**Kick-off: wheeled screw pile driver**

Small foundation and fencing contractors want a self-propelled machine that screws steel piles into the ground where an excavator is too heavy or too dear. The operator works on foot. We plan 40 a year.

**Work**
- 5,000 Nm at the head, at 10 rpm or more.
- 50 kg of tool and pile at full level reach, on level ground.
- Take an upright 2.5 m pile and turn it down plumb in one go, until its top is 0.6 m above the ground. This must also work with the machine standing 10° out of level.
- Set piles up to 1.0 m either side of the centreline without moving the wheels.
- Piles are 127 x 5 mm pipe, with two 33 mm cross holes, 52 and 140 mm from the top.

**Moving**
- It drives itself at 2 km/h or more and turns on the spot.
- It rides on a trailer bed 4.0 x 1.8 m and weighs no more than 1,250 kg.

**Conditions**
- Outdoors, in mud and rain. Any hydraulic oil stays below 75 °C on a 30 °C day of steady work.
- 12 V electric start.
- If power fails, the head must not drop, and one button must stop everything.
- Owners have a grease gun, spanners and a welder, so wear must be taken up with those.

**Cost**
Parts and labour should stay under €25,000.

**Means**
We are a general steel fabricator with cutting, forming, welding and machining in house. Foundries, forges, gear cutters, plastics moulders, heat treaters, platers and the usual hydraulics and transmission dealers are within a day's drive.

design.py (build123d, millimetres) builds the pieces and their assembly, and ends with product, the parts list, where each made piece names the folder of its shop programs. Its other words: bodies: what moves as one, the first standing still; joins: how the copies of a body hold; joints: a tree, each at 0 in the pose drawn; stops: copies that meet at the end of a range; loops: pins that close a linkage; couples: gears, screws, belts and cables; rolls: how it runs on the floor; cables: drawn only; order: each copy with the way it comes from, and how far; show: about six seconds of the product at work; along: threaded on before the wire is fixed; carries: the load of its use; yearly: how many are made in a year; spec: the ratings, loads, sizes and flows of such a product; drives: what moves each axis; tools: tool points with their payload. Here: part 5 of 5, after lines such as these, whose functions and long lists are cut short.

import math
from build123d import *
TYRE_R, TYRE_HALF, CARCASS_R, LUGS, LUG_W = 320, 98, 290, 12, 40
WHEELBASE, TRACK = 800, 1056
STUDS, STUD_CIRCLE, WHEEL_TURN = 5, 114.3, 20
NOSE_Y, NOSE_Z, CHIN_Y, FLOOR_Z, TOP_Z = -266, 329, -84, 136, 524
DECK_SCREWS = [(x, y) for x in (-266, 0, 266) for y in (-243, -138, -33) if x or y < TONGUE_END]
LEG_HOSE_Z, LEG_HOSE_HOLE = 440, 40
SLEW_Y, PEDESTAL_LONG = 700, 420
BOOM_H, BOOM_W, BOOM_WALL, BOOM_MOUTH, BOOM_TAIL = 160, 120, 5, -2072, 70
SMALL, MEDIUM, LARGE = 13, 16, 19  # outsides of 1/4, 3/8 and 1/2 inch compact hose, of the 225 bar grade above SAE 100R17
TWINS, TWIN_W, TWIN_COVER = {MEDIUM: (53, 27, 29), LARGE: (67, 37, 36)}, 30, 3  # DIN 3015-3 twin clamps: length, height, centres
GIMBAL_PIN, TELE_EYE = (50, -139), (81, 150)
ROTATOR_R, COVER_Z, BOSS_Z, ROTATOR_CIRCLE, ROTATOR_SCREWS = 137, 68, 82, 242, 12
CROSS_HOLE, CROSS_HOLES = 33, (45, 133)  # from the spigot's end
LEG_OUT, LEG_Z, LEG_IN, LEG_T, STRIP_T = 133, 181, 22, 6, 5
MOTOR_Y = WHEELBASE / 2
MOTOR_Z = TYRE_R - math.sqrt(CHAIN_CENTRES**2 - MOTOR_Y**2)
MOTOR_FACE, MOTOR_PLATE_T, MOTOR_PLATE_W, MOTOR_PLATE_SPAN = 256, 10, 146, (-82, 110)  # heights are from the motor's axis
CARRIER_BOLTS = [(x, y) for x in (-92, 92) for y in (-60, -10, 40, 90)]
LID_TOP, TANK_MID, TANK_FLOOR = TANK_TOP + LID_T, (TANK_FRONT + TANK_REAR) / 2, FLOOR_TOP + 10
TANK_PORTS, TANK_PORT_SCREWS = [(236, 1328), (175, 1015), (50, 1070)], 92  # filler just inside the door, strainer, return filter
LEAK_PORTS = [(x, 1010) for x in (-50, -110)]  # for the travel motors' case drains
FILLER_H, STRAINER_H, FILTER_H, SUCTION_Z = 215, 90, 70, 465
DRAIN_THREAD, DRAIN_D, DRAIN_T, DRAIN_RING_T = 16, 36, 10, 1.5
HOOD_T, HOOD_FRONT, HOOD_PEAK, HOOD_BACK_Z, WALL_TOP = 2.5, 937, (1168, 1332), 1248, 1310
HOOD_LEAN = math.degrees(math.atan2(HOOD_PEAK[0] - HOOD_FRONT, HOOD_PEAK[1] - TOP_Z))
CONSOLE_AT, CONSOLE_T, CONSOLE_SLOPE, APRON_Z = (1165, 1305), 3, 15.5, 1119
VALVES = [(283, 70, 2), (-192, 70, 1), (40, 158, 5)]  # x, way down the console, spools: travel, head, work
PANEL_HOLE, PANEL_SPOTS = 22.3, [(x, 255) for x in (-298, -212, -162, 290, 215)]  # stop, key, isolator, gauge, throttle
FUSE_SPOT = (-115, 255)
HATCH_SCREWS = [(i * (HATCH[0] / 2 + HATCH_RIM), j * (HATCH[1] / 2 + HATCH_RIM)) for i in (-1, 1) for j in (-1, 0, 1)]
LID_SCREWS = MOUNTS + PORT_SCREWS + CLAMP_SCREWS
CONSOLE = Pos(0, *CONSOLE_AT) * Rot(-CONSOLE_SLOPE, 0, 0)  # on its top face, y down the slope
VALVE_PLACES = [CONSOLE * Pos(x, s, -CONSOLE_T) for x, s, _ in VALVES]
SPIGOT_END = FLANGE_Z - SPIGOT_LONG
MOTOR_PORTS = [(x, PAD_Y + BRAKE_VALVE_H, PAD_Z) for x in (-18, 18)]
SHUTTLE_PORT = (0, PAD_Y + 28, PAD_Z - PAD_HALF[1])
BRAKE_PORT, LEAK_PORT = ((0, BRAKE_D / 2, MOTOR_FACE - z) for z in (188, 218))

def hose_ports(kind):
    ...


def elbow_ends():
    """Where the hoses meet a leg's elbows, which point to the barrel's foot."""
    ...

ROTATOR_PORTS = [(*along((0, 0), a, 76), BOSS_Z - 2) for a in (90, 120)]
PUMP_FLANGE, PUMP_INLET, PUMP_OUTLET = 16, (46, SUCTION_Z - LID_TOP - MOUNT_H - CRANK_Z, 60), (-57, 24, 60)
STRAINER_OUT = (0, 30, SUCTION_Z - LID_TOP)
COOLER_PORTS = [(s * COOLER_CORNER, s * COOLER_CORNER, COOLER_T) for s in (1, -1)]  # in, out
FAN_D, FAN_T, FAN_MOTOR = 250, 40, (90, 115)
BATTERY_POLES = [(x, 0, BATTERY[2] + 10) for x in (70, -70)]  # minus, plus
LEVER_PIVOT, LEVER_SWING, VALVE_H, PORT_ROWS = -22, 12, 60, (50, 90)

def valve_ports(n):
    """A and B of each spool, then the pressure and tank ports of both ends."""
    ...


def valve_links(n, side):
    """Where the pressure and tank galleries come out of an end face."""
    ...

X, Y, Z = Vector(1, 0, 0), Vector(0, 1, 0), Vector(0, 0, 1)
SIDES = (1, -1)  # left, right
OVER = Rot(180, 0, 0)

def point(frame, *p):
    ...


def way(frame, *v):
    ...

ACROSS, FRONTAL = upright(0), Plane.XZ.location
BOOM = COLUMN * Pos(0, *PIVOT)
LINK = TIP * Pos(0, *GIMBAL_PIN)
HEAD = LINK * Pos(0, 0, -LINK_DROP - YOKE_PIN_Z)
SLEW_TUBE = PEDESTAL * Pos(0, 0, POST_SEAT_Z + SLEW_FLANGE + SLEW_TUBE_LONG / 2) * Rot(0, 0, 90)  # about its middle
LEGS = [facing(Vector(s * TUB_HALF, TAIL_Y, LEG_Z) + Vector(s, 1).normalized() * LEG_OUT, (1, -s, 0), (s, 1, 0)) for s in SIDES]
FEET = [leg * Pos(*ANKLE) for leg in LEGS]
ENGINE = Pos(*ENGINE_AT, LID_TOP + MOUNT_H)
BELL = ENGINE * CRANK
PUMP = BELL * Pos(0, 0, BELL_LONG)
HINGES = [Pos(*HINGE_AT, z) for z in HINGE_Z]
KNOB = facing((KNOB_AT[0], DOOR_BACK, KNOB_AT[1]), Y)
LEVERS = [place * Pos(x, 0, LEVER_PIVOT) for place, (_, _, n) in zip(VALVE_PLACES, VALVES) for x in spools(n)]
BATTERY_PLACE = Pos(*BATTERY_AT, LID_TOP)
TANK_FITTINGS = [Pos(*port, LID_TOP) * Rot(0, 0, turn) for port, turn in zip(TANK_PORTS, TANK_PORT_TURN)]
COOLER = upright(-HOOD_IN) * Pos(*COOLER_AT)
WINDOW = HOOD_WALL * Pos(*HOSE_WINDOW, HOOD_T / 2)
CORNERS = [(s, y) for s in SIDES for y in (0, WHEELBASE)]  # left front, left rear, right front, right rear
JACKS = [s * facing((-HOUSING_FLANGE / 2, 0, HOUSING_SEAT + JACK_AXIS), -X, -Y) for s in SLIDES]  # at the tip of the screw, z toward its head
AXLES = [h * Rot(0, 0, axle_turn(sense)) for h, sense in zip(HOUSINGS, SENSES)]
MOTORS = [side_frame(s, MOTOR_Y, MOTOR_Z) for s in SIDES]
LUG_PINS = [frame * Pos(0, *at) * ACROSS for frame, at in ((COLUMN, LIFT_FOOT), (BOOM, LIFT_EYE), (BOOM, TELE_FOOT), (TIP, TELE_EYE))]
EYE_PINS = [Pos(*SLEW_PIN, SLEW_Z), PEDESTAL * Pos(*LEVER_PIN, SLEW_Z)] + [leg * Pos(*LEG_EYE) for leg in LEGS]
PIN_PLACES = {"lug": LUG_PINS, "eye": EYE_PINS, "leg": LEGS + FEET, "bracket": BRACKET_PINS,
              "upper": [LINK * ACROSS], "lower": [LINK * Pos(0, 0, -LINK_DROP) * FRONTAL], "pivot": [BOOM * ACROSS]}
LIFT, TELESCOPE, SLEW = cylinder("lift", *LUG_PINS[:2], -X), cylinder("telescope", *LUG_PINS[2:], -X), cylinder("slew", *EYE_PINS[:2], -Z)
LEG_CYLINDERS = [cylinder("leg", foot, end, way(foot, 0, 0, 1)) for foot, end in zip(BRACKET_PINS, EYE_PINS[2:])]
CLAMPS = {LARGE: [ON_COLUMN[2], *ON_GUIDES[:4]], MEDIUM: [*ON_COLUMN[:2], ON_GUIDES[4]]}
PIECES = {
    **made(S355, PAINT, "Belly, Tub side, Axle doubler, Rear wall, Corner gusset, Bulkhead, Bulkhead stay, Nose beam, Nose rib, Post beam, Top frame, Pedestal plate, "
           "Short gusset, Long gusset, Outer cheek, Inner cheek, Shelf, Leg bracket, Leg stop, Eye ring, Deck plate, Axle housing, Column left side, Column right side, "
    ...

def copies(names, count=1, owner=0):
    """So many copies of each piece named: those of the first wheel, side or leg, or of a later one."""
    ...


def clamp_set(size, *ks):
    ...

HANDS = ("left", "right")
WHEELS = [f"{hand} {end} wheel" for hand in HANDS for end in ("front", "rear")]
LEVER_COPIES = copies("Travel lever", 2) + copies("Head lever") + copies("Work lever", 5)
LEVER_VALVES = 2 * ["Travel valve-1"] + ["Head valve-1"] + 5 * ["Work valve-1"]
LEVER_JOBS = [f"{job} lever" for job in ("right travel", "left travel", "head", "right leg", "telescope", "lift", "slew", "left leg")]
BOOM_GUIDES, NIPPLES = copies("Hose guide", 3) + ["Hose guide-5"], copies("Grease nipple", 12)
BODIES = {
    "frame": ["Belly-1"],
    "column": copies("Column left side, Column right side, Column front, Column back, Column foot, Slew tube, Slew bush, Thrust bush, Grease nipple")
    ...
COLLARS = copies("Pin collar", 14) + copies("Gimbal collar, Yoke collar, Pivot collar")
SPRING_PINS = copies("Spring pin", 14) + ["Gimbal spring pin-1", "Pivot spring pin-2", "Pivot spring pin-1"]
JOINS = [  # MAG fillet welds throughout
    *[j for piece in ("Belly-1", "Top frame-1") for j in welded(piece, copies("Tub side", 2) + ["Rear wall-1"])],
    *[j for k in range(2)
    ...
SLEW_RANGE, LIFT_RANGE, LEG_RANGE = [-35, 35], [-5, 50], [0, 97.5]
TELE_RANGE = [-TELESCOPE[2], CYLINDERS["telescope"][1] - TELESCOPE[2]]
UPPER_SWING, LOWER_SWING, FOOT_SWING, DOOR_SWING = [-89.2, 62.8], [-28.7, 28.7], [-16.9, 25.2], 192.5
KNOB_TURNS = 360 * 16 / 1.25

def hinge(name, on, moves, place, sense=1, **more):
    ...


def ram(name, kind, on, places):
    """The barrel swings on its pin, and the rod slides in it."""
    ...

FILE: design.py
JOINTS = [
    hinge("slew", "frame", "column", SLEW_TUBE, range=SLEW_RANGE),
    hinge("lift", "column", "outer boom", BOOM * ACROSS, -1, range=LIFT_RANGE),
    {"name": "telescope", "type": "slide", "on": "outer boom", "moves": "inner boom", "at": point(BOOM, 0, BOOM_MOUTH, 0), "axis": -Y, "range": TELE_RANGE},
    hinge("upper gimbal", "inner boom", "link", PIN_PLACES["upper"][0], range=UPPER_SWING, holds_by="load"),
    hinge("lower gimbal", "link", "cage", PIN_PLACES["lower"][0], -1, range=LOWER_SWING, holds_by="load"),
    hinge("head", "cage", "output", HEAD, -1),
    *ram("slew", "slew", "frame", SLEW), *ram("lift", "lift", "column", LIFT), *ram("telescope", "telescope", "outer boom", TELESCOPE),
    *[hinge(wheel, "frame", wheel, Pos(s * TRACK / 2, y, TYRE_R) * ACROSS) for wheel, (s, y) in zip(WHEELS, CORNERS)],
    *[j for hand, s, leg, foot, places in zip(HANDS, SIDES, LEGS, FEET, LEG_CYLINDERS) for j in (
        hinge(f"{hand} motor", "frame", f"{hand} motor", Pos(s * MOTOR_FACE, MOTOR_Y, MOTOR_Z) * ACROSS),
        hinge(f"{hand} leg", "frame", f"{hand} leg", leg, -1, range=LEG_RANGE),
        hinge(f"{hand} foot", f"{hand} leg", f"{hand} foot", foot, range=FOOT_SWING, holds_by="load"),
        *ram(f"{hand} leg", "leg", "frame", places))],
    hinge("crankshaft", "frame", "crankshaft", BELL),
    {"name": "knob", "type": "screw", "on": "frame", "moves": "knob", "at": KNOB.position, "axis": Y, "pitch": 1.25, "range": [0, KNOB_TURNS], "comes_out": True},
    hinge("door", "frame", "door", HINGES[0], -1, range=[0, DOOR_SWING], lifts_off=True, holds_by="hand", after={"knob": KNOB_TURNS, "left leg": LEG_RANGE[1]}),
    *[hinge(job, "frame", job, place * ACROSS, range=[-LEVER_SWING, LEVER_SWING], holds_by=[body, copy]) for job, place, body, copy in zip(LEVER_JOBS, LEVERS, LEVER_VALVES, LEVER_COPIES)],
]
STOPS = [{"joint": joint, "at": at, "between": [a, b]} for joint, at, a, b in (
    *[("telescope", at, "Telescope rod-1", "Telescope barrel-1") for at in TELE_RANGE],
    ("upper gimbal", UPPER_SWING[0], "Gimbal link-1", "Tip bar-1"), ("upper gimbal", UPPER_SWING[1], "Rear yoke-1", "Tip cheek-1"),
    ("lower gimbal", LOWER_SWING[0], "Yoke web-1", "Gimbal link-1"), ("lower gimbal", LOWER_SWING[1], "Yoke web-2", "Gimbal link-1"),
    *[(f"{hand} foot", at, f"Sole-{k + 1}", f"Leg side-{2 * k + 1}") for k, hand in enumerate(HANDS) for at in FOOT_SWING],
    *[(f"{hand} leg", 0, f"Leg side-{2 * k + 1}", f"Leg stop-{k + 1}") for k, hand in enumerate(HANDS)],
    ("door", DOOR_SWING, "Door-1", "Hood side-1"),
    *[(job, s * LEVER_SWING, copy, body) for job, copy, body in zip(LEVER_JOBS, LEVER_COPIES, LEVER_VALVES) for s in SIDES])]

LOOPS = [{"between": [f"{name} rod", body], "at": place.position, "axis": way(place, 0, 0, 1)} for name, body, place in (
    ("slew", "column", EYE_PINS[1]), ("lift", "outer boom", LUG_PINS[1]), ("telescope", "inner boom", LUG_PINS[3]),
    ("left leg", "left leg", EYE_PINS[2]), ("right leg", "right leg", EYE_PINS[3]))]
COUPLES = [{"follows": wheel, "drive": f"{HANDS[k // 2]} motor", "between": [f"Axle sprocket-{k + 1}", f"Motor sprocket-{k // 2 + 1}"], "belt": f"Chain-{k + 1}"}
           for k, wheel in enumerate(WHEELS)]

# Rated at 140 bar, peak at 160: a 63 mm piston gives 43.6 and 49.9 kN. Lift: pushing, on its least arm of 351 mm.
# Slew: pulling, on 131 mm, with the 52.8 and 60.3 kN of its 80 mm piston; the relief at 120 bar holds its push to the same. Legs: pushing, on 137 mm, with the feet down.
# Telescope: pushing, at the 48 bar that keep its rod from buckling; it pulls with up to 37 kN.
# Speeds are those at full lever, set by the work valve's flow limiters (l/min out and in): slew 10.9 and 8.2, lift 9.8 and 6.8,
# telescope 24 and 18, legs 6.9 and 5.3. The cushions slow a folding leg as its arm shortens.
# Only the travel motors have brakes; a cylinder's "brake" is its holding valve
DRIVES = [{"joint": joint, "by": copies(by, 1, k), "rated": rated, "peak": peak, "speed": speed, "brake": brake} for joint, by, k, rated, peak, speed, brake in (
    ("slew", "Slew barrel, Slew rod", 0, 6900, 7900, 12, True),
    ("lift", "Lift barrel, Lift rod", 0, 15300, 17500, 8, True),
    ("telescope", "Telescope barrel, Telescope rod", 0, 13000, 15000, 130, True),
    ("head", "Rotator, Rotator output", 0, 4400, 5000, 72, False),
    *[(f"{hand} motor", "Travel motor, Travel motor shaft", k, 600, 690, 276, True) for k, hand in enumerate(HANDS)],
    *[(f"{hand} leg", "Leg barrel, Leg rod", k, 6000, 6800, 18, True) for k, hand in enumerate(HANDS)])]

# ---- Hoses and wires

LEAK, PIPE, SUCTION = 10, 15, 35  # outsides of 3/16 inch hose, 15 x 1.5 steel pipe and 1 inch suction hose
BENDS, WIRE_BEND = {LEAK: 40, SMALL: 50, MEDIUM: 65, LARGE: 90, PIPE: 45}, 3.4  # the least radii that their makers allow; a wire's, in diameters
DOWN = way(CONSOLE, 0, 0, -1)
P, T, INLET_END, OUTLET_END = 1, 0, -2, -1  # the rows of a valve's ports, and its ends


def on(body, *points):
    return [(body, Vector(p)) for p in points]


def cable(d, corners, finish="#808080 rubber"):
    """Straight runs from corner to corner, joined by bends; past a corner that is on no body, it hangs free."""
    ways, r = [(b - a).normalized() for (_, a), (_, b) in zip(corners, corners[1:])], BENDS.get(d, WIRE_BEND * d)
    through = [[*corners[0], ways[0]]]
    for (body, p), a, b in zip(corners[1:], ways, ways[1:]):
        turn = a.get_angle(b)
        if turn < 4:
            through.append([body, p, a])
            continue
        inward, about, steps = (b - a * a.dot(b)).normalized() * r, Axis((0, 0, 0), a.cross(b)), math.ceil(turn / 31)
        centre = p - a * r * math.tan(math.radians(turn / 2)) + inward
        through += [[body, centre - inward.rotate(about, turn * k / steps), a.rotate(about, turn * k / steps)] for k in range(steps + 1)]
    return {"d": d, "finish": finish, "through": [t for t in through if t[0]] + [[*corners[-1], ways[-1]]]}


def from_valve(k, port, row, drop=100):
    p = point(VALVE_PLACES[k], *valve_ports(VALVES[k][2])[port][row])
    return on("frame", p, p + DOWN * drop)


def from_end(k, row, side, far):
    p = point(VALVE_PLACES[k], *valve_links(VALVES[k][2], side)[row])
    return on("frame", p, p + X * side * far)


def wall(x, z, off=30):
    """A point so far behind the hood's front wall."""
    return x, HOOD_FRONT + (z - TOP_Z) * math.tan(math.radians(HOOD_LEAN)) + off, z


def down_wall(k, port, row, x, low=432):
    return from_valve(k, port, row) + on("frame", wall(x, 900), wall(x, low))


def lane(hose, k, row, y=0, out=0):
    """A point in line with one bore of a clamp, or so far outside it."""
    _, high, centres = TWINS[hose]
    return point(CLAMPS[hose][k], (row - 0.5) * centres, y, high / 2 + out)


def to_column(valve_at, port, hose, k, row, tier):
    """Out through the hood's window, and in a hanging loop, which lets the column slew, up into its clamp. The loops of the three tiers lie inside each other."""
    window, clamp, low = point(WINDOW, 28 * row - 14, 30 * tier - 30, 0), lane(hose, k, row), 686 + 18 * tier
    return (from_valve(valve_at, port, row, 150 - 30 * tier + 20 * row) + on("frame", window + Vector(0, 75, 20), window - Vector(0, 75, 20) * (0.8 + 0.4 * tier), (window.X, 984 - 19 * tier, low))
            + on("column", (clamp.X, clamp.Y, low), clamp))


def round_pivot(hose, k, row, x, y):
    """From the column's clamp, in a bow behind the pivot that lets the boom lift, into the boom's first clamp."""
    start, end = lane(hose, k[0], row, 70), lane(hose, k[1], row, -75)
    return on("column", start, (x, SLEW_Y + y, start.Z + 130)) + on("outer boom", (x, SLEW_Y + y, end.Z), (x, end.Y + 70, end.Z), end, lane(hose, k[1], row))


def into_ram(body, kind, places, row, far=110):
    x, y, z = hose_ports(kind)[row]
    return on(body, point(places[0], x, y, z + math.copysign(far, z)), point(places[0], x, y, z))


def lift_hose(row):
    top, tail = lane(MEDIUM, 0, row, 265 - 28 * row), into_ram("lift barrel", "lift", LIFT, 1 - row, 145)
    return cable(MEDIUM, to_column(2, 2, MEDIUM, 0, row, 0) + on("column", top) + on("lift barrel", (tail[0][1].X, tail[0][1].Y, top.Z)) + tail)


def telescope_hose(row):
    return cable(MEDIUM, to_column(2, 1, MEDIUM, 1, row, 1) + round_pivot(MEDIUM, (1, 2), row, -125, 205 - 30 * row)
                 + on("outer boom", lane(MEDIUM, 2, row, 70), lane(MEDIUM, 2, row, 200, 60)) + into_ram("telescope barrel", "telescope", TELESCOPE, row))


def head_hose(row):
    """Between the last clamp of the outer boom and that of the tip it hangs in a festoon of 180 mm radius when the boom is in; a second loop lets the head swing."""
    port, start, end = point(HEAD, *ROTATOR_PORTS[row]), lane(LARGE, 3, row, 120), lane(LARGE, 4, row, -120)
    return cable(LARGE, to_column(1, 0, LARGE, 0, row, 2) + round_pivot(LARGE, (0, 1), row, -125, 275 - 36 * row)
                 + on("outer boom", lane(LARGE, 2, row), lane(LARGE, 3, row), start) + on(None, (start + end) / 2 - Z * 290) + on("inner boom", end, lane(LARGE, 4, row, 130 - 20 * row))
                 + on("cage", port + Vector(-330 + 60 * row, -70, 300 - 35 * row), port + Vector(-250, 150, 115), port + Z * 115, port))


def leg_hose(k, row):
    """Along the tub's left side or its rear wall, aslant through the corner's grommet, over the bracket, and in a hanging loop, which lets the barrel swing, up into its elbow."""
    x, y, top = ((305, 1298 - 18 * row, 880 - 80 * row), (40 + 18 * row, 1424, 930))[k]
    high, low, aside, slope = LEG_HOSE_Z - LEG_Z + 7 - 14 * row, 95 + 5 * row, 25 * row - 180, 12
    loop = [point(LEGS[k], *p) for p in ((-245, high + slope, 30), (-145, high - slope, -30), (-145, high - 30, aside), (-145, low, aside - 10))]
    elbow = point(LEG_CYLINDERS[k][0], *elbow_ends()[1 - row])
    return cable(SMALL, from_valve(2, 4 - 4 * k, row, 70) + on("frame", (x, y, top), (x, y, loop[0].Z), *loop) + on(f"{HANDS[k]} leg barrel", (elbow.X, elbow.Y, loop[-1].Z), elbow))


def travel_hose(k, row):
    x, port = (240, 196)[k] + 22 * row, point(MOTORS[k], *MOTOR_PORTS[row if k else 1 - row])
    return cable(MEDIUM, down_wall(0, 1 - k, row, x) + on("frame", (x - 35, 580 - 40 * row, 432), (port.X, port.Y, 440), port))


def slew_hose(row):
    x, port = 100 - 20 * row, point(SLEW[0], *hose_ports("slew")[row])
    return cable(SMALL, down_wall(2, 3, row, x, 412) + on("frame", (port.X, port.Y, 412)) + on("slew barrel", port))


def brake_lines(k):
    """The pipe from the shuttle to the brake, and the case drain."""
    shuttle, brake, leak = (point(MOTORS[k], *p) for p in (SHUTTLE_PORT, BRAKE_PORT, LEAK_PORT))
    x, y = LEAK_PORTS[k]
    return [cable(6, on("frame", shuttle, (brake.X, brake.Y, shuttle.Z), brake), "zinc steel"),
            cable(LEAK, on("frame", leak, (leak.X, leak.Y, 412), (x, 820, 412), (x, 900, 480), (x, y, 480), (x, y, LID_TOP + DRAIN_T)))]


def terminal(spot, y, drop=50, deep=45):
    p = point(CONSOLE, spot[0], spot[1] + y, -CONSOLE_T - deep)
    return [p, p + DOWN * drop]


def to_starter(z, x):
    """Over the engine, and down to its starter's end."""
    end = point(BELL, -122, 60 + z, -40)
    return [(x, 1250, 925), (x, 1200, 760), (x, end.Y, end.Z), end]


MINUS, PLUS = (point(BATTERY_PLACE, *p) for p in BATTERY_POLES)
STOP_SPOT, KEY_SPOT, ISOLATOR_SPOT, GAUGE_SPOT, THROTTLE_SPOT = PANEL_SPOTS
INLET, OUTLET, STRAINER_PORT = point(PUMP, *PUMP_INLET), point(PUMP, *PUMP_OUTLET), point(TANK_FITTINGS[1], *STRAINER_OUT)
COOLER_IN, COOLER_OUT = (point(COOLER, *p) for p in COOLER_PORTS)
RETURN = from_valve(1, OUTLET_END, T, 60)

# Oil: tank, strainer, pump (29 l/min, relief at 180 bar, where it takes 27 of the engine's 34 Nm), then the travel, work and head valves,
#   each fed by the carry-over of the one before. The head valve, the last, has no sleeve: its centre is open to the common tank line,
#   so with all levers centred the whole flow leaves its outlet through cooler and filter for the tank, at about 10 bar.
#   Travel valve: both orbital motors, through their brake valves, whose shuttles release the brakes; the cases drain to the tank.
#   Centred, its spools open both lines to the tank, so the brakes close.
#   Work valve: both legs, slew, lift and telescope; it takes only the flow that its spools meter, so the head turns on while the boom feeds.
#   Head valve: the rotator, with 20 bar in hand for the lines. The gauge reads this valve's inlet, and so the head's torque.
# 12 V rail from the 18 Ah battery: through the isolator to the starter (100 A, 16 mm2) and back by the earth lead; through the 15 A fuse to the key switch.
#   The engine's own regulator-rectifier charges it (20 A) through the engine's 25 A fuse, the starter's battery post and these two leads.
#   The key's three cores (1.5 mm2) reach the starter's solenoid, the ignition and the engine's earth; at "off" it earths the ignition.
#   At "run" it feeds, each through its own opening contact of the stop button, the fuel solenoid and the cooler's fan (7 A, two cores).
#   The fan's feed comes back from the button in the cable that brings it, and is joined to the fan's own cable under the key switch.
#   The stop button (three cores) cuts both feeds and earths the ignition, which stops the pump and so every drive.
CABLES = [
    cable(SUCTION, on("frame", STRAINER_PORT, INLET)),
    cable(LARGE, on("frame", OUTLET, OUTLET + Z * 200) + from_valve(0, INLET_END, P, 200)[::-1]),
    *[cable(PIPE, from_valve(a, OUTLET_END, row, 85) + from_valve(b, INLET_END, row, 85)[::-1], "zinc steel") for a, b in ((0, 2), (2, 1)) for row in (P, T)],
    cable(6, from_end(1, P, 1, 40) + on("frame", *[point(CONSOLE, x, s, -38) for x, s in ((-104, 100), (190, 100), (190, 215))], *terminal(GAUGE_SPOT, 0, 45)[::-1])),
    cable(PIPE, RETURN + on("frame", (RETURN[0][1].X, COOLER_IN.Y, COOLER_IN.Z), COOLER_IN), "zinc steel"),
    cable(LARGE, on("frame", COOLER_OUT, (TANK_PORTS[2][0], COOLER_OUT.Y, COOLER_OUT.Z), (*TANK_PORTS[2], 620), (*TANK_PORTS[2], LID_TOP + FILTER_H))),
    *[c for row in range(2) for c in (travel_hose(0, row), travel_hose(1, row), leg_hose(0, row), leg_hose(1, row), slew_hose(row), lift_hose(row), telescope_hose(row), head_hose(row))],
    *brake_lines(0), *brake_lines(1),
    cable(5, on("frame", *terminal(THROTTLE_SPOT, 0, 120), point(ENGINE, 60, 50, 260), point(ENGINE, -40, 50, 260)), "black rubber"),
    cable(9, on("frame", PLUS, (PLUS.X, PLUS.Y, 980), (ISOLATOR_SPOT[0], PLUS.Y + 30, 980), *terminal(ISOLATOR_SPOT, 12)[::-1]), "red rubber"),
    cable(9, on("frame", *terminal(ISOLATOR_SPOT, -12, 110), *to_starter(0, 28)), "red rubber"),
    cable(9, on("frame", MINUS, MINUS + Z * 87, (MINUS.X - 70, 1290, MINUS.Z + 87), point(ENGINE, 40, 25, 230), point(ENGINE, -10, 25, 230)), "black rubber"),
    cable(3, on("frame", *terminal((ISOLATOR_SPOT[0] + 9, ISOLATOR_SPOT[1]), -12, 20), *terminal(FUSE_SPOT, -18, 41, 24)[::-1]), "red rubber"),
    cable(3, on("frame", *terminal(FUSE_SPOT, 18, 41, 24), *terminal(KEY_SPOT, 18, 20)[::-1]), "red rubber"),
    cable(5, on("frame", *terminal((KEY_SPOT[0] - 9, KEY_SPOT[1]), 12, 20), *terminal((STOP_SPOT[0] + 9, STOP_SPOT[1]), 12, 20)[::-1]), "red rubber"),
    cable(5, on("frame", *terminal(KEY_SPOT, 0, 150), point(COOLER, 0, 0, FAN_MOTOR[1] + 30), point(COOLER, 0, 0, FAN_MOTOR[1])), "black rubber"),
    cable(6, on("frame", *terminal((KEY_SPOT[0] + 9, KEY_SPOT[1]), 0, 110), *to_starter(20, 16)), "black rubber"),
    cable(6, on("frame", *terminal(STOP_SPOT, 0, 25), (-200, 1400, 1100), (4, 1250, 925), (4, 1180, 760), (4, 1180, 690), point(ENGINE, -40, -35, 254)), "black rubber"),
]

# ---- Order of assembly


def put(what, direction=Z, travel=250):
    return {"put": what, "from": direction, "travel": travel}


def led(what, *path):
    """Along several straight moves, listed from its place outward."""
    return {"put": what, "path": path}


def each(what, direction=Z, travel=250):
    return [put([copy], direction, travel) for copy in what]


def opposed(what, direction, travel=60):
    """Two copies from opposite sides."""
    return [put([copy], direction * s, travel) for copy, s in zip(what, SIDES)]


def group(name, first, *steps):
    return {"group": name, "steps": [{"put": first}, *steps]}


def pin_in(pin_copy, k, place, side=1, travel=140):
    """The pin from its head's side, then the k-th spring pin across its collar."""
    return [put([pin_copy], way(place, 0, 0, 1), travel), put([SPRING_PINS[k - 1]], way(place, 0, side, 0), 75 if k > 14 else 50)]


def collars_on(direction, *ks):
    return put([COLLARS[k - 1] for k in ks], direction, 25)


def clamps_on(size, *ks):
    """Inner halves, outer halves, covers and bolts."""
    return [put(clamp_set(size, *ks)[n::4], -X, 60) for n in range(4)]


def nut_steps(n, out, radial, *onward):
    """Washer, castle nut and spring pin on one end of an axle."""
    return [*[led([copy], out * 35, *onward) for copy in copies("Axle washer, Castle nut", 1, n)], led(copies("Castle pin", 1, n), radial * 55, *onward)]


def axle_steps(k):
    """The inner end of a front axle is reached from the open bay, that of a rear one through its hatch."""
    s, y = CORNERS[k]
    out, radial, one = X * s, way(AXLES[k], 1, 0, 0), lambda names: copies(names, 1, k)
    inner, outer = (copies("Bearing cup, Bearing cone", 1, 2 * k + n) for n in range(2))
    onward, to_motor = [-Z * 350] if y else [-out * 110, Y * 175, Z * 400], way(JACKS[k], 0, 0, 1)
    return [group(f"axle {k + 1}", one("Axle housing"), put(outer, out, 60), put(one("Shaft seal"), out, 30), put(one("Axle"), out, 300), put(inner, -out, 160),
                  put(one("Ground ring"), -out, 130), put(copies("Shaft seal", 1, k + 4), -out, 120), put(one("Bearing nut"), -out, 110), put([NIPPLES[k + 7]], Z, 30),
                  *[put(copies("Key", 2, 2 * k + n), radial * side, 20) for n, side in enumerate(SIDES)],
                  put(one("Hub"), out, 100), *nut_steps(2 * k, out, radial), put(one("Hub cap"), out, 40)),
            put([f"@axle {k + 1}"], out, 140), led(copies("Housing bolt", 4, k), -out * (170 if y else 110), *onward), led(copies("Housing nut", 4, k), out * 40, to_motor * 200),
            group(f"jack {k + 1}", one("Jack screw"), put(one("Jack nut"), -to_motor, 40)), put([f"@jack {k + 1}"], to_motor, 40),
            group(f"sprocket {k + 1}", one("Sprocket hub"), put(one("Axle sprocket"), -out if y else out, 30)), led([f"@sprocket {k + 1}"], -out * 95, *onward),
            *nut_steps(2 * k + 1, -out, radial, *onward)]


def motor_steps(k):
    out, one = X * SIDES[k], lambda names: copies(names, 1, k)
    return [group(f"motor {k + 1}", one("Travel motor, Travel motor shaft"), put(one("Sprocket shaft"), out, 80), put(copies("Key", 1, k + 16), Z, 20)),
            group(f"drive {k + 1}", one("Carrier flange"), put(one("Support housing"), out, 40), put(copies("Carrier web", 2, k), -out, 40), put(one("Motor plate"), -out, 40),
                  led(copies("Motor bolt", 2, k), out * 55, Y * 200), put(one("Motor sprocket"), Y, 200), put([f"@motor {k + 1}"], -out, 170),
                  led(copies("Motor nut", 2, k), -out * 25, Z * 120), put(copies("Ground ring", 1, k + 4), out, 70), put(one("Support inner ring, Support outer ring"), out, 50),
                  put(one("Shaft washer"), out, 40), put(one("Shaft bolt"), out, 120), put(one("Support cap"), out, 20)),
            put([f"@drive {k + 1}"], out, 380), put(copies("Support bolt", len(CARRIER_BOLTS), k), out, 50),
            {"put": copies("Chain", 2, k), "in_place": "threaded"}, led(one("Chain guard"), -out * 130, Z * 400), led(copies("Guard screw", 2, k), -out * 60, Z * 400),
            put(one("Hatch cover"), -Z, 40), put(copies("Hatch screw", len(HATCH_SCREWS), k), -Z, 30)]


def pad_steps(names, k, pegs, outward, *path):
    """Shim, pad and their four pegs."""
    return [*[led([copy], *path) for copy in copies(names, 1, k)], put(copies("Liner peg", 4, pegs), outward, 20)]


def ring_steps(k):
    """Lower half ring, ribs and upper half ring, on one yoke."""
    out = Y * SIDES[k]
    return [put([f"Half ring-{2 * k + 2}"], out), put(copies("Cage rib", 2, k), out), put([f"Half ring-{2 * k + 1}"], out)]


def leg_steps(k):
    side, out, one = way(LEGS[k], 0, 0, 1), way(LEGS[k], 1, 0, 0), lambda names: copies(names, 1, k)
    bosses = one("Leg boss") + copies("Leg boss", 1, k + 2)
    return [group(f"leg {k + 1}", [f"Leg side-{2 * k + 2}"], *each(one("Leg back, Leg front, Leg top"), side, 60), put(bosses, side, 70), put([f"Leg side-{2 * k + 1}"], side, 40),
                  *opposed(copies("Eye ring", 2, k + 2), side), collars_on(-side, k + 7),
                  *opposed(copies("Leg bush", 2, k), side), *opposed(copies("Leg bush", 2, k + 2), side)),
            put([f"@leg {k + 1}"], out), *pin_in(f"Leg pin-{k + 1}", k + 9, LEGS[k], -1),
            led(one("Leg barrel, Leg rod"), Z * 20 - out * 78, Z * 300, -out * 100),
            *pin_in(f"Bracket pin-{k + 1}", k + 13, LEGS[k], -1), *pin_in(f"Eye pin-{k + 3}", k + 7, LEGS[k]),
            group(f"foot {k + 1}", one("Sole"), put(copies("Foot ear", 2, k), -out, 60), collars_on(-side, k + 11)), put([f"@foot {k + 1}"], out),
            *pin_in(f"Leg pin-{k + 3}", k + 11, LEGS[k])]


ORDER = [
    {"put": ["Belly-1"]}, put(copies("Bulkhead", 2), Z, 400), put(copies("Bulkhead stay", 2), Z, 400), put(copies("Weld nut", 12), Z, 20),
    put(["Rear wall-1"], Z, 400), *opposed(copies("Tub side", 2), X),
    *[put(copies("Axle doubler", 2, k), X * s, 40) for k, s in enumerate(SIDES)], *[put(copies("Jack block", 2, k), X * s, 40) for k, s in enumerate(SIDES)],
    put(copies("Corner gusset", 2)), put(["Nose beam-1"]), put(copies("Nose rib", 2)),
    *each(copies("Post beam, Top frame, Pedestal plate, King post")), put(copies("Short gusset", 2) + copies("Long gusset", 4), Z, 320),
    put(copies("Outer cheek, Inner cheek")), put(copies("Shelf", 2), -Y), led(["Pin collar-5"], -Z * 10, Y * 150, Z * 200),
    *[step for k, leg in enumerate(LEGS) for step in (put(copies("Leg bracket", 2, k), way(leg, 1, 0, 0)), *opposed(copies("Eye ring", 2, k), way(leg, 0, 0, 1)),
                                                          collars_on(way(leg, 0, 0, -1), k + 9, k + 13),
                                                          put(copies("Leg stop", 1, k), way(leg, 1, 0, 0), 100), put(copies("Wall grommet", 1, k), way(leg, 1, 0, 0), 20))],
    *[step for k in range(4) for step in axle_steps(k)], *motor_steps(0), *motor_steps(1), put(copies("Brake valve", 2), Z, 400), put(copies("Brake valve screw", 8), Z, 400),
    *leg_steps(0), *leg_steps(1),

    group("lid", ["Tank lid-1"], put(copies("Tank boss", len(LID_SCREWS)), -Z, 40), put(["Battery tray-1"] + copies("Drain boss", 3)[1:])),
    group("tank", ["Tank trough-1"], put(["Tank baffle-1"]), *opposed(copies("Tank end", 2), X), put(["@lid"]), *each(copies("Drain boss, Drain ring, Drain plug"), -Z, 40)),
    put(["@tank"], Z, 420), put(copies("Tank bolt", 4), -Z, 40), put(copies("Tank nut", 4), Z, 40),
    put(copies("Filler, Strainer, Return filter"), Z, 360), put(copies("Port screw", 6), Z, 80), put(copies("Engine mount", 4), Z, 150),
    group("power unit", copies("Engine, Crankshaft"), *each(copies("Coupling, Bell housing"), X, 130), put(copies("Bell screw", 4), X, 40),
          put(copies("Pump, Pump shaft"), X, 60), put(copies("Pump screw", 4), X, 120)),
    put(["@power unit"], Z, 300), led(["Engine nut-1", "Engine nut-3"], Z * 20, -Y * 100, Z * 500), led(["Engine nut-2", "Engine nut-4"], Z * 20, Y * 90, X * 250, Z * 500),
    *each(copies("Battery, Battery clamp")), put(copies("Battery screw", 2)),

    group("fire wall", ["Fire wall-1"], put(copies("Weld nut", 2, 6), -Z, 20)),
    group("hood", ["Hood front-1"], put(["Hose rail-1"], Y, 60), *opposed(copies("Hood side, Hood right side"), X), put(["Console-1"]), put(copies("Hood foot", 2), -Z, 40), put(["Door keeper-1"], Y, 120),
          put(copies("Hinge pin", 2), X, 40), put(["Exhaust cowl-1"], -X, 40), put(["@fire wall"], Y, 200), put(["Window grommet-1"], way(WINDOW, 0, 0, -1), 30),
          *[led(copies(f"{kind} valve") + copies(f"{kind} lever", n), DOWN * 320, Y * 500) for kind, (_, _, n) in zip(("Travel", "Head", "Work"), VALVES)],
          put(copies("Valve screw", 6), -DOWN, 40), put(copies("Stop button, Key switch, Isolator knob, Gauge, Throttle knob"), -DOWN, 40),
          put(copies("Stop contacts, Key contacts, Isolator, Gauge union, Throttle control, Fuse holder"), DOWN, 40), put(["Fuse screw-1"], -DOWN, 40),
          led(["Oil cooler-1"], X * 400, -Z * 60, Y * 400), put(copies("Cooler screw", 4), -X, 30)),
    put(["@hood"], Z, 450), led(copies("Hood bolt", 2) + ["Hood bolt-4"], Z * 30, Y * 600), led(["Hood bolt-3"], Z * 30, -X * 100),
    group("duct", ["Air duct-1"], put(copies("Weld nut", 2, 7), X, 20), put(["Duct end-1"], X, 200)),
    put(["@duct"], Y, 250), put(copies("Duct screw", 2), Z, 20), put(copies("Duct screw", 2, 1), -X, 20), put(["Tail pipe-1"], -X, 200),
    group("door", ["Door-1"], put(copies("Hinge socket", 2), X, 40), put(copies("Door handle", 2), Y, 40), put(copies("Prop tab", 2), -Y, 80),
          led(["Door prop-1"], Z * 60, -Y * 80), led(["Prop nut-1"], -Z * 11.5, -Y * 80)),
    led(["@door"], Z * 32, Y * 450), put(["Star knob-1"], Y, 40),
    *[step for k, (s, _) in enumerate(CORNERS) for step in (put(copies("Rim, Tyre", 1, k), X * s), put(copies("Wheel bolt", STUDS, k), X * s, 60))],

    group("column", ["Slew tube-1"], put(["Column foot-1"], -Z, 60), *each(copies("Column rib", 2), Z, 150), put(["Column front-1"], -Y),
          *opposed(copies("Column left side, Column right side"), X), put(copies("Knee plate", 2), Y), put(["Column back-1"], Y), *opposed(copies("Pivot boss", 2), X),
          put(copies("Lift ear", 2), -Y, 100), put(copies("Slew lever", 2), -X, 100), collars_on(-X, 1, 17), collars_on(-Z, 6),
          led(["Slew bush-1"], Z * 48, Y * 300), put(["Thrust bush-1"], -Z, 70), put(["Grease nipple-1"], Y, 80)),
    put(["@column"], Z, 260), led(["Post circlip-1"], Z * 20, Y * 220, X * 500),
    led(copies("Slew barrel, Slew rod"), Vector(-120, 30), Z * 300), *pin_in("Eye pin-1", 5, EYE_PINS[0], -1), *pin_in("Eye pin-2", 6, EYE_PINS[1], -1),

    group("inner boom", ["Inner tube-1"], *each(copies("Diaphragm", 2)[::-1], -Y, 200), put(["Tip bar-1"], -Z, 60), *opposed(copies("Tip cheek", 2), X), put(["Tip cap-1"], -Y, 40),
          put(copies("Tip lug", 2)), put(["Hose guide-4"], -X, 60), collars_on(-X, 4, 15),
          *[step for n, (names, face) in enumerate((("Pad shim, Wear pad", Z), ("Side shim, Side pad", X))) for k, s in enumerate(SIDES)
            for step in pad_steps(names, k + 1, 2 * n + k + 3, face * s, face * s * 20)]),
    group("boom", ["Outer tube-1"], put(["Collar-1"], -Y, 40), put(["Pivot tube-1"], X, 150), *opposed(copies("Telescope pad, Lift pad"), Z),
          put(copies("Lift lug", 2), -Z), put(copies("Telescope lug", 2)), put(BOOM_GUIDES, -X, 60), collars_on(-X, 2, 3),
          *opposed(copies("Pivot bush", 2), X), put(["Grease nipple-2"], Y, 60), put(["@inner boom"], -Y, 760),
          *pad_steps("Liner shim, Liner", 0, 2, -Z, -Y * 140, (X - Z) * 100), *pad_steps("Pad shim, Wear pad", 0, 0, Z, -Y * 140, Z * 40),
          *pad_steps("Side shim, Side pad", 0, 1, -X, -Y * 140, -X * 40),
          put(NIPPLES[3:7], -X, 20), put(copies("Telescope barrel, Telescope rod")), *pin_in("Lug pin-3", 3, ACROSS), *pin_in("Lug pin-4", 4, ACROSS)),
    put(["@boom"], Z, 300), *pin_in("Pivot pin-1", 17, ACROSS, travel=220),
    led(copies("Lift barrel, Lift rod"), Vector(0, -16, -160), X * 300), *pin_in("Lug pin-1", 1, ACROSS, -1), *pin_in("Lug pin-2", 2, ACROSS, -1),

    group("link", ["Gimbal link-1"], *opposed(copies("Upper gimbal bush", 2), X), *opposed(copies("Lower gimbal bush", 2), -Y), put(["Grease nipple-3"], Y, 20)),
    put(["@link"], -Z, 120), *pin_in("Upper gimbal pin-1", 15, ACROSS, travel=180),
    group("output", ["Head shaft-1"], put(["Pile flange-1"])),
    group("rotator", copies("Rotator, Rotator output"), put(["@output"], -Z, 200), put(["Retainer-1"], Z, 40), put(["Retainer screw-1"], Z, 50),
          *[put(copies("Rotator screw", ROTATOR_SCREWS, k), Z * s, 90) for k, s in enumerate(SIDES)]),
    group("head", ["Yoke-1"], put(copies("Yoke web", 2), Y, 80), put(copies("Yoke tie", 2) + ["Crown plate-1"], Y, 80), put(["Rear yoke-1"], Y, 80), collars_on(Y, 16),
          *ring_steps(0), *ring_steps(1), put(["@rotator"], -Z, 200), put(copies("Ear screw", 4), -Z, 160)),
    put(["@head"], -Z, 120), *pin_in("Lower gimbal pin-1", 16, FRONTAL * OVER), put([NIPPLES[11]], Y, 20),
    put(copies("Cross pin", 2), X, 160), put(copies("Pin clip", 2), Y, 60),
    *clamps_on("Large", *range(5)), *clamps_on("Small", *range(3)),
    put(["Deck plate-1"], -Y, 330), *[led(copies(name, len(DECK_SCREWS)), Z * 30, -Y * 120, Z * 200) for name in ("Deck washer", "Deck screw")],
]

PAYLOAD_KG, PILE_TOP = 50, point(HEAD, 0, 0, SPIGOT_END + CROSS_HOLES[0])
PILE_OUT = 2500  # from the boom's pivot


def over_pile(lift):
    """The boom at this angle, with the head plumb over the pile."""
    a = math.radians(lift)
    long = (PILE_OUT + GIMBAL_PIN[1] * math.sin(a)) / math.cos(a)
    return {"lift": lift, "upper gimbal": lift, "telescope": round(long - BOOM.position.Y + LINK.position.Y)}


product = {
    "name": "Vityaz-5000 screw pile driver",
    "yearly": 40,
    "pieces": PIECES,
    "bodies": BODIES,
    "joins": JOINS,
    "joints": JOINTS,
    "stops": STOPS,
    "loops": LOOPS,
    "couples": COUPLES,
    "rolls": {"along": -Y, "wheels": [[wheel, f"Tyre-{k + 1}"] for k, wheel in enumerate(WHEELS)], "driven_by": WHEELS[0]},
    "drives": DRIVES,
    "tools": [{"on": "Head shaft-1", "at": PILE_TOP, "payload_kg": PAYLOAD_KG}],
    "carries": [{"on": ["Head shaft-1"], "newtons": 10 * PAYLOAD_KG}],
    "cables": CABLES,
    "order": ORDER,
    "show": [
        {"move": {"left motor": 180, "right motor": 180, "telescope": -700}, "seconds": 1.2},
        {"move": {"left leg": 79.5, "right leg": 79.5, "left foot": -10.5, "right foot": -10.5, "slew": 25, **over_pile(40)}, "seconds": 1.6},
        {"move": {**over_pile(20), "head": 540}, "seconds": 1.2, "steady": True},
        {"move": {**over_pile(-3), "head": 1080}, "seconds": 1.2, "steady": True},
        {"move": {"left leg": 0, "right leg": 0, "left foot": 0, "right foot": 0, "slew": 0, "lift": 0, "upper gimbal": 0, "telescope": 0}, "seconds": 1.2}],
    "spec": {"grams": 960000, "volts": 12,
             "loads": [{"joint": "head", "newton_metres": 5000}],
             "flows": [{"of": "oil", "bar": 0, "in": [*TANK_PORTS[2], LID_TOP + FILTER_H - 5], "out": STRAINER_PORT - Y * 5, "bore": 25}]},
}
